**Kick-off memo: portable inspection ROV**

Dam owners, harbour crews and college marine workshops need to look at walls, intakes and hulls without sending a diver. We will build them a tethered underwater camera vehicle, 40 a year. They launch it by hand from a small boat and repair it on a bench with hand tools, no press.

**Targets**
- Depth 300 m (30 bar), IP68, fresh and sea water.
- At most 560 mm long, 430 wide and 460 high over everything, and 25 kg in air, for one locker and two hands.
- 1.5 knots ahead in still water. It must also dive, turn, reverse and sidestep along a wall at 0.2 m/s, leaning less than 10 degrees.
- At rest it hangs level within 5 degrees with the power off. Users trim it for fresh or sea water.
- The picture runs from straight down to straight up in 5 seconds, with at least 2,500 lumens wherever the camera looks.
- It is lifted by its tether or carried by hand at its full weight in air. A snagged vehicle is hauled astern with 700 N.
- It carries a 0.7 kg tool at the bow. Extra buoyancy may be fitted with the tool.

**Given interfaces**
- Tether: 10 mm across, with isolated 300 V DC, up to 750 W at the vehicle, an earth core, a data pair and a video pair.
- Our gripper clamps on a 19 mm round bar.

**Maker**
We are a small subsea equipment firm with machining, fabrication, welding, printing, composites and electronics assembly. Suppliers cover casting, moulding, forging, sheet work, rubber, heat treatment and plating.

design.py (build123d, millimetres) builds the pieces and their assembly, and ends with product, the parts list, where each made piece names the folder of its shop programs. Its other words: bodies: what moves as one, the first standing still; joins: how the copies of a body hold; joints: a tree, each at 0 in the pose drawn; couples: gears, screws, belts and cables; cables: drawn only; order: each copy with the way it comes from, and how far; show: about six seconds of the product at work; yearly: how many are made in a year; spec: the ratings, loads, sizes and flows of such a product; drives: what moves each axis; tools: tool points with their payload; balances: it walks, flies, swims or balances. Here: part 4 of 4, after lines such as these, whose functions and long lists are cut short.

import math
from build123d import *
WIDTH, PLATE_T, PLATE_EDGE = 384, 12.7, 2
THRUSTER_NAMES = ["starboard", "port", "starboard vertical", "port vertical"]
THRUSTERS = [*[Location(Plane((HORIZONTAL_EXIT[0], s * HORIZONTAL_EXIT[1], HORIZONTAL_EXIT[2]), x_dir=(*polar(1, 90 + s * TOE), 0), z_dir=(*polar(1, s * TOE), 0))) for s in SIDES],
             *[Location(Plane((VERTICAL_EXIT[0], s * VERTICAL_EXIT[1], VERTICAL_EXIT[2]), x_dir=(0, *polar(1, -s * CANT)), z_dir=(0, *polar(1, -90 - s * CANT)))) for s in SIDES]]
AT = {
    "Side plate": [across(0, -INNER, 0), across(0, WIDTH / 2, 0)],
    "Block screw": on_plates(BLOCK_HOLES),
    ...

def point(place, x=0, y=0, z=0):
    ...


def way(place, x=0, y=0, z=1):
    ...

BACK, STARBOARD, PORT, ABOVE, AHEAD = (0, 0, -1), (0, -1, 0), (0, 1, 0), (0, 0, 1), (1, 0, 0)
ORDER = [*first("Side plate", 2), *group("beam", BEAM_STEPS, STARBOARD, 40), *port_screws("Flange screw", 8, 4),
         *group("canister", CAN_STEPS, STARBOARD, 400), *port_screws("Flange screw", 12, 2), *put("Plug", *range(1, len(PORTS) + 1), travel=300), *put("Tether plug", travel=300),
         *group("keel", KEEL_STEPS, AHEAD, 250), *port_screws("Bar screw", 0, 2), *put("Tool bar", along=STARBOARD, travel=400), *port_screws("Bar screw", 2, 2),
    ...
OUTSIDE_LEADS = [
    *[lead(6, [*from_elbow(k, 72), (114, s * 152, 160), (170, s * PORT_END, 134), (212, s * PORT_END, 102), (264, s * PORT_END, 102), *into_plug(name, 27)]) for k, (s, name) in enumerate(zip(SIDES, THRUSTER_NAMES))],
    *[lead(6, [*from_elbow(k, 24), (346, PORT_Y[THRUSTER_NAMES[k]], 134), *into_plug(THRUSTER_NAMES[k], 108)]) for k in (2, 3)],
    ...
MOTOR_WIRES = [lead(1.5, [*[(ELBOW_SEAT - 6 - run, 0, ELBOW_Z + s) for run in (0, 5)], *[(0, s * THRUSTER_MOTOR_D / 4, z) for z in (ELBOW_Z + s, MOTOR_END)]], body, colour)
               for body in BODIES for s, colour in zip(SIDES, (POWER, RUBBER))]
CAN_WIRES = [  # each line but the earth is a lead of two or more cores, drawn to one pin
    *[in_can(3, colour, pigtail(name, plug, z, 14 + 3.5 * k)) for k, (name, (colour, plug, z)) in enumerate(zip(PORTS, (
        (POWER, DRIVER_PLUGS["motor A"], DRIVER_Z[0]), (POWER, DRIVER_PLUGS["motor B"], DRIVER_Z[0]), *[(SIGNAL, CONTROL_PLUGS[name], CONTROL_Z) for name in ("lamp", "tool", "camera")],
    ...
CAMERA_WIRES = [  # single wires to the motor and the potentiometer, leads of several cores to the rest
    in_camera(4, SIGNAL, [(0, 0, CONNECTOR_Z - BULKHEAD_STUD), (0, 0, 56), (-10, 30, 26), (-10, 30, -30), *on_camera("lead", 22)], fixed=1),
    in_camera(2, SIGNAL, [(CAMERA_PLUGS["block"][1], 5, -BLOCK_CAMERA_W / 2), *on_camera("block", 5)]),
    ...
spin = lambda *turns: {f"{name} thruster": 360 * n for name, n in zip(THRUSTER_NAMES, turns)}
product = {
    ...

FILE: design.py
    "drives": [*[{"joint": f"{name} thruster", "by": [f"Thruster motor-{n}", f"Thruster motor shaft-{n}"], "rated": 0.62, "peak": 1.2, "speed": 11400, "brake": False} for n, name in enumerate(THRUSTER_NAMES, 1)],
               {"joint": "tilt", "by": ["Tilt motor-1", "Tilt motor shaft-1"], "rated": 2.5, "peak": 4, "speed": 40, "brake": False}],
    "tools": [{"on": "Cross bar-2", "at": point(AT["Cross bar"][1]), "payload_kg": 0.7}],
    "balances": True,  # it swims
    # Rails. 300 V DC, 2.5 A, isolated: from the surface unit, which has the insulation monitor and the stop button that cuts it, by the tether receptacle, its whip and the large
    # bulkhead to the power board (4 A fuse, surge clamp, input capacitors) and the converter. The earth core ends on that bulkhead's shell, in the tube, and on a screw of its own in the converter's cap.
    # 48 V, 14 A of the converter's 15.6: from the power board to each driver board (10 A fuse) and to the control board, where logic, camera, tool and lamp have a fuse each; tool and lamp are off until asked for.
    # The controller holds the sum to 14 A: thrusters 12.4, camera 1.2, logic 0.2; what a tool (1) or a further lamp (0.7) takes comes off the thrusters' share.
    # 3.3 V, 0.5 A: from the control board's regulator to its controller, compass, line drivers and the pressure sensor. 12 V and 3.3 V: from the camera board's regulators (1 A) and each driver board's (gates, 0.5 A).
    # Thrusters, 3.1 A each and 6 A at peak: one H-bridge each on a driver board, by a wire to its bulkhead, its lead and its elbow. They have no brake or encoder;
    # each board is held to 10 A, and a watchdog shuts the bridges when commands stop.
    # Tilt motor (0.5 A, limited to 0.8), potentiometer, camera block and both LEDs (0.35 A): a plug each on the camera board, which is fed through the hollow stub and drives the video pair.
    # Its sockets differ in series or pin count; only the two lamps, which have one pin-out, share a kind
    # Leak probes: an input of the control board and of the camera board. Pressure sensor: I2C of the control board.
    # Pins of the seven small ports: 1 and 2 48 V, 3 and 4 RS-485, 5 and 6 video, 7 and 8 motor; so a lead in the wrong one harms nothing.
    "cables": [*OUTSIDE_LEADS, *MOTOR_WIRES, *CAN_WIRES, *CAMERA_WIRES],
    "order": ORDER,
    "show": [{"move": spin(0, 0, 3, -3), "seconds": 1.2, "steady": True},
             {"light": True, "seconds": 0.3},
             {"move": {**spin(4, -4, 4, -4), "tilt": -80}, "seconds": 1.8},
             {"move": {**spin(1, -7, 7, -1), "tilt": 70}, "seconds": 2.2},
             {"move": {**spin(0, -6, 4, 2), "tilt": 0}, "seconds": 1.2}],
    "spec": {"grams": 21000, "size": [502, WIDTH, None], "volts": 300, "watts": 750,
             "ip": 68,  # 300 m of water, 30 bar on the outside of every housing
             "loads": [{"on": "Tether eye-1", "newtons": 210, "way": list(ABOVE)},  # launched by its tether
                       {"on": "Tether eye-1", "newtons": 700, "way": [-1, 0, 0]},  # hauled off a snag
                       {"on": "Handle-1", "newtons": 210, "way": list(ABOVE)},  # carried
                       {"on": "Propeller shaft-1", "newtons": 62, "way": way(THRUSTERS[0])}]},  # full thrust ahead
}
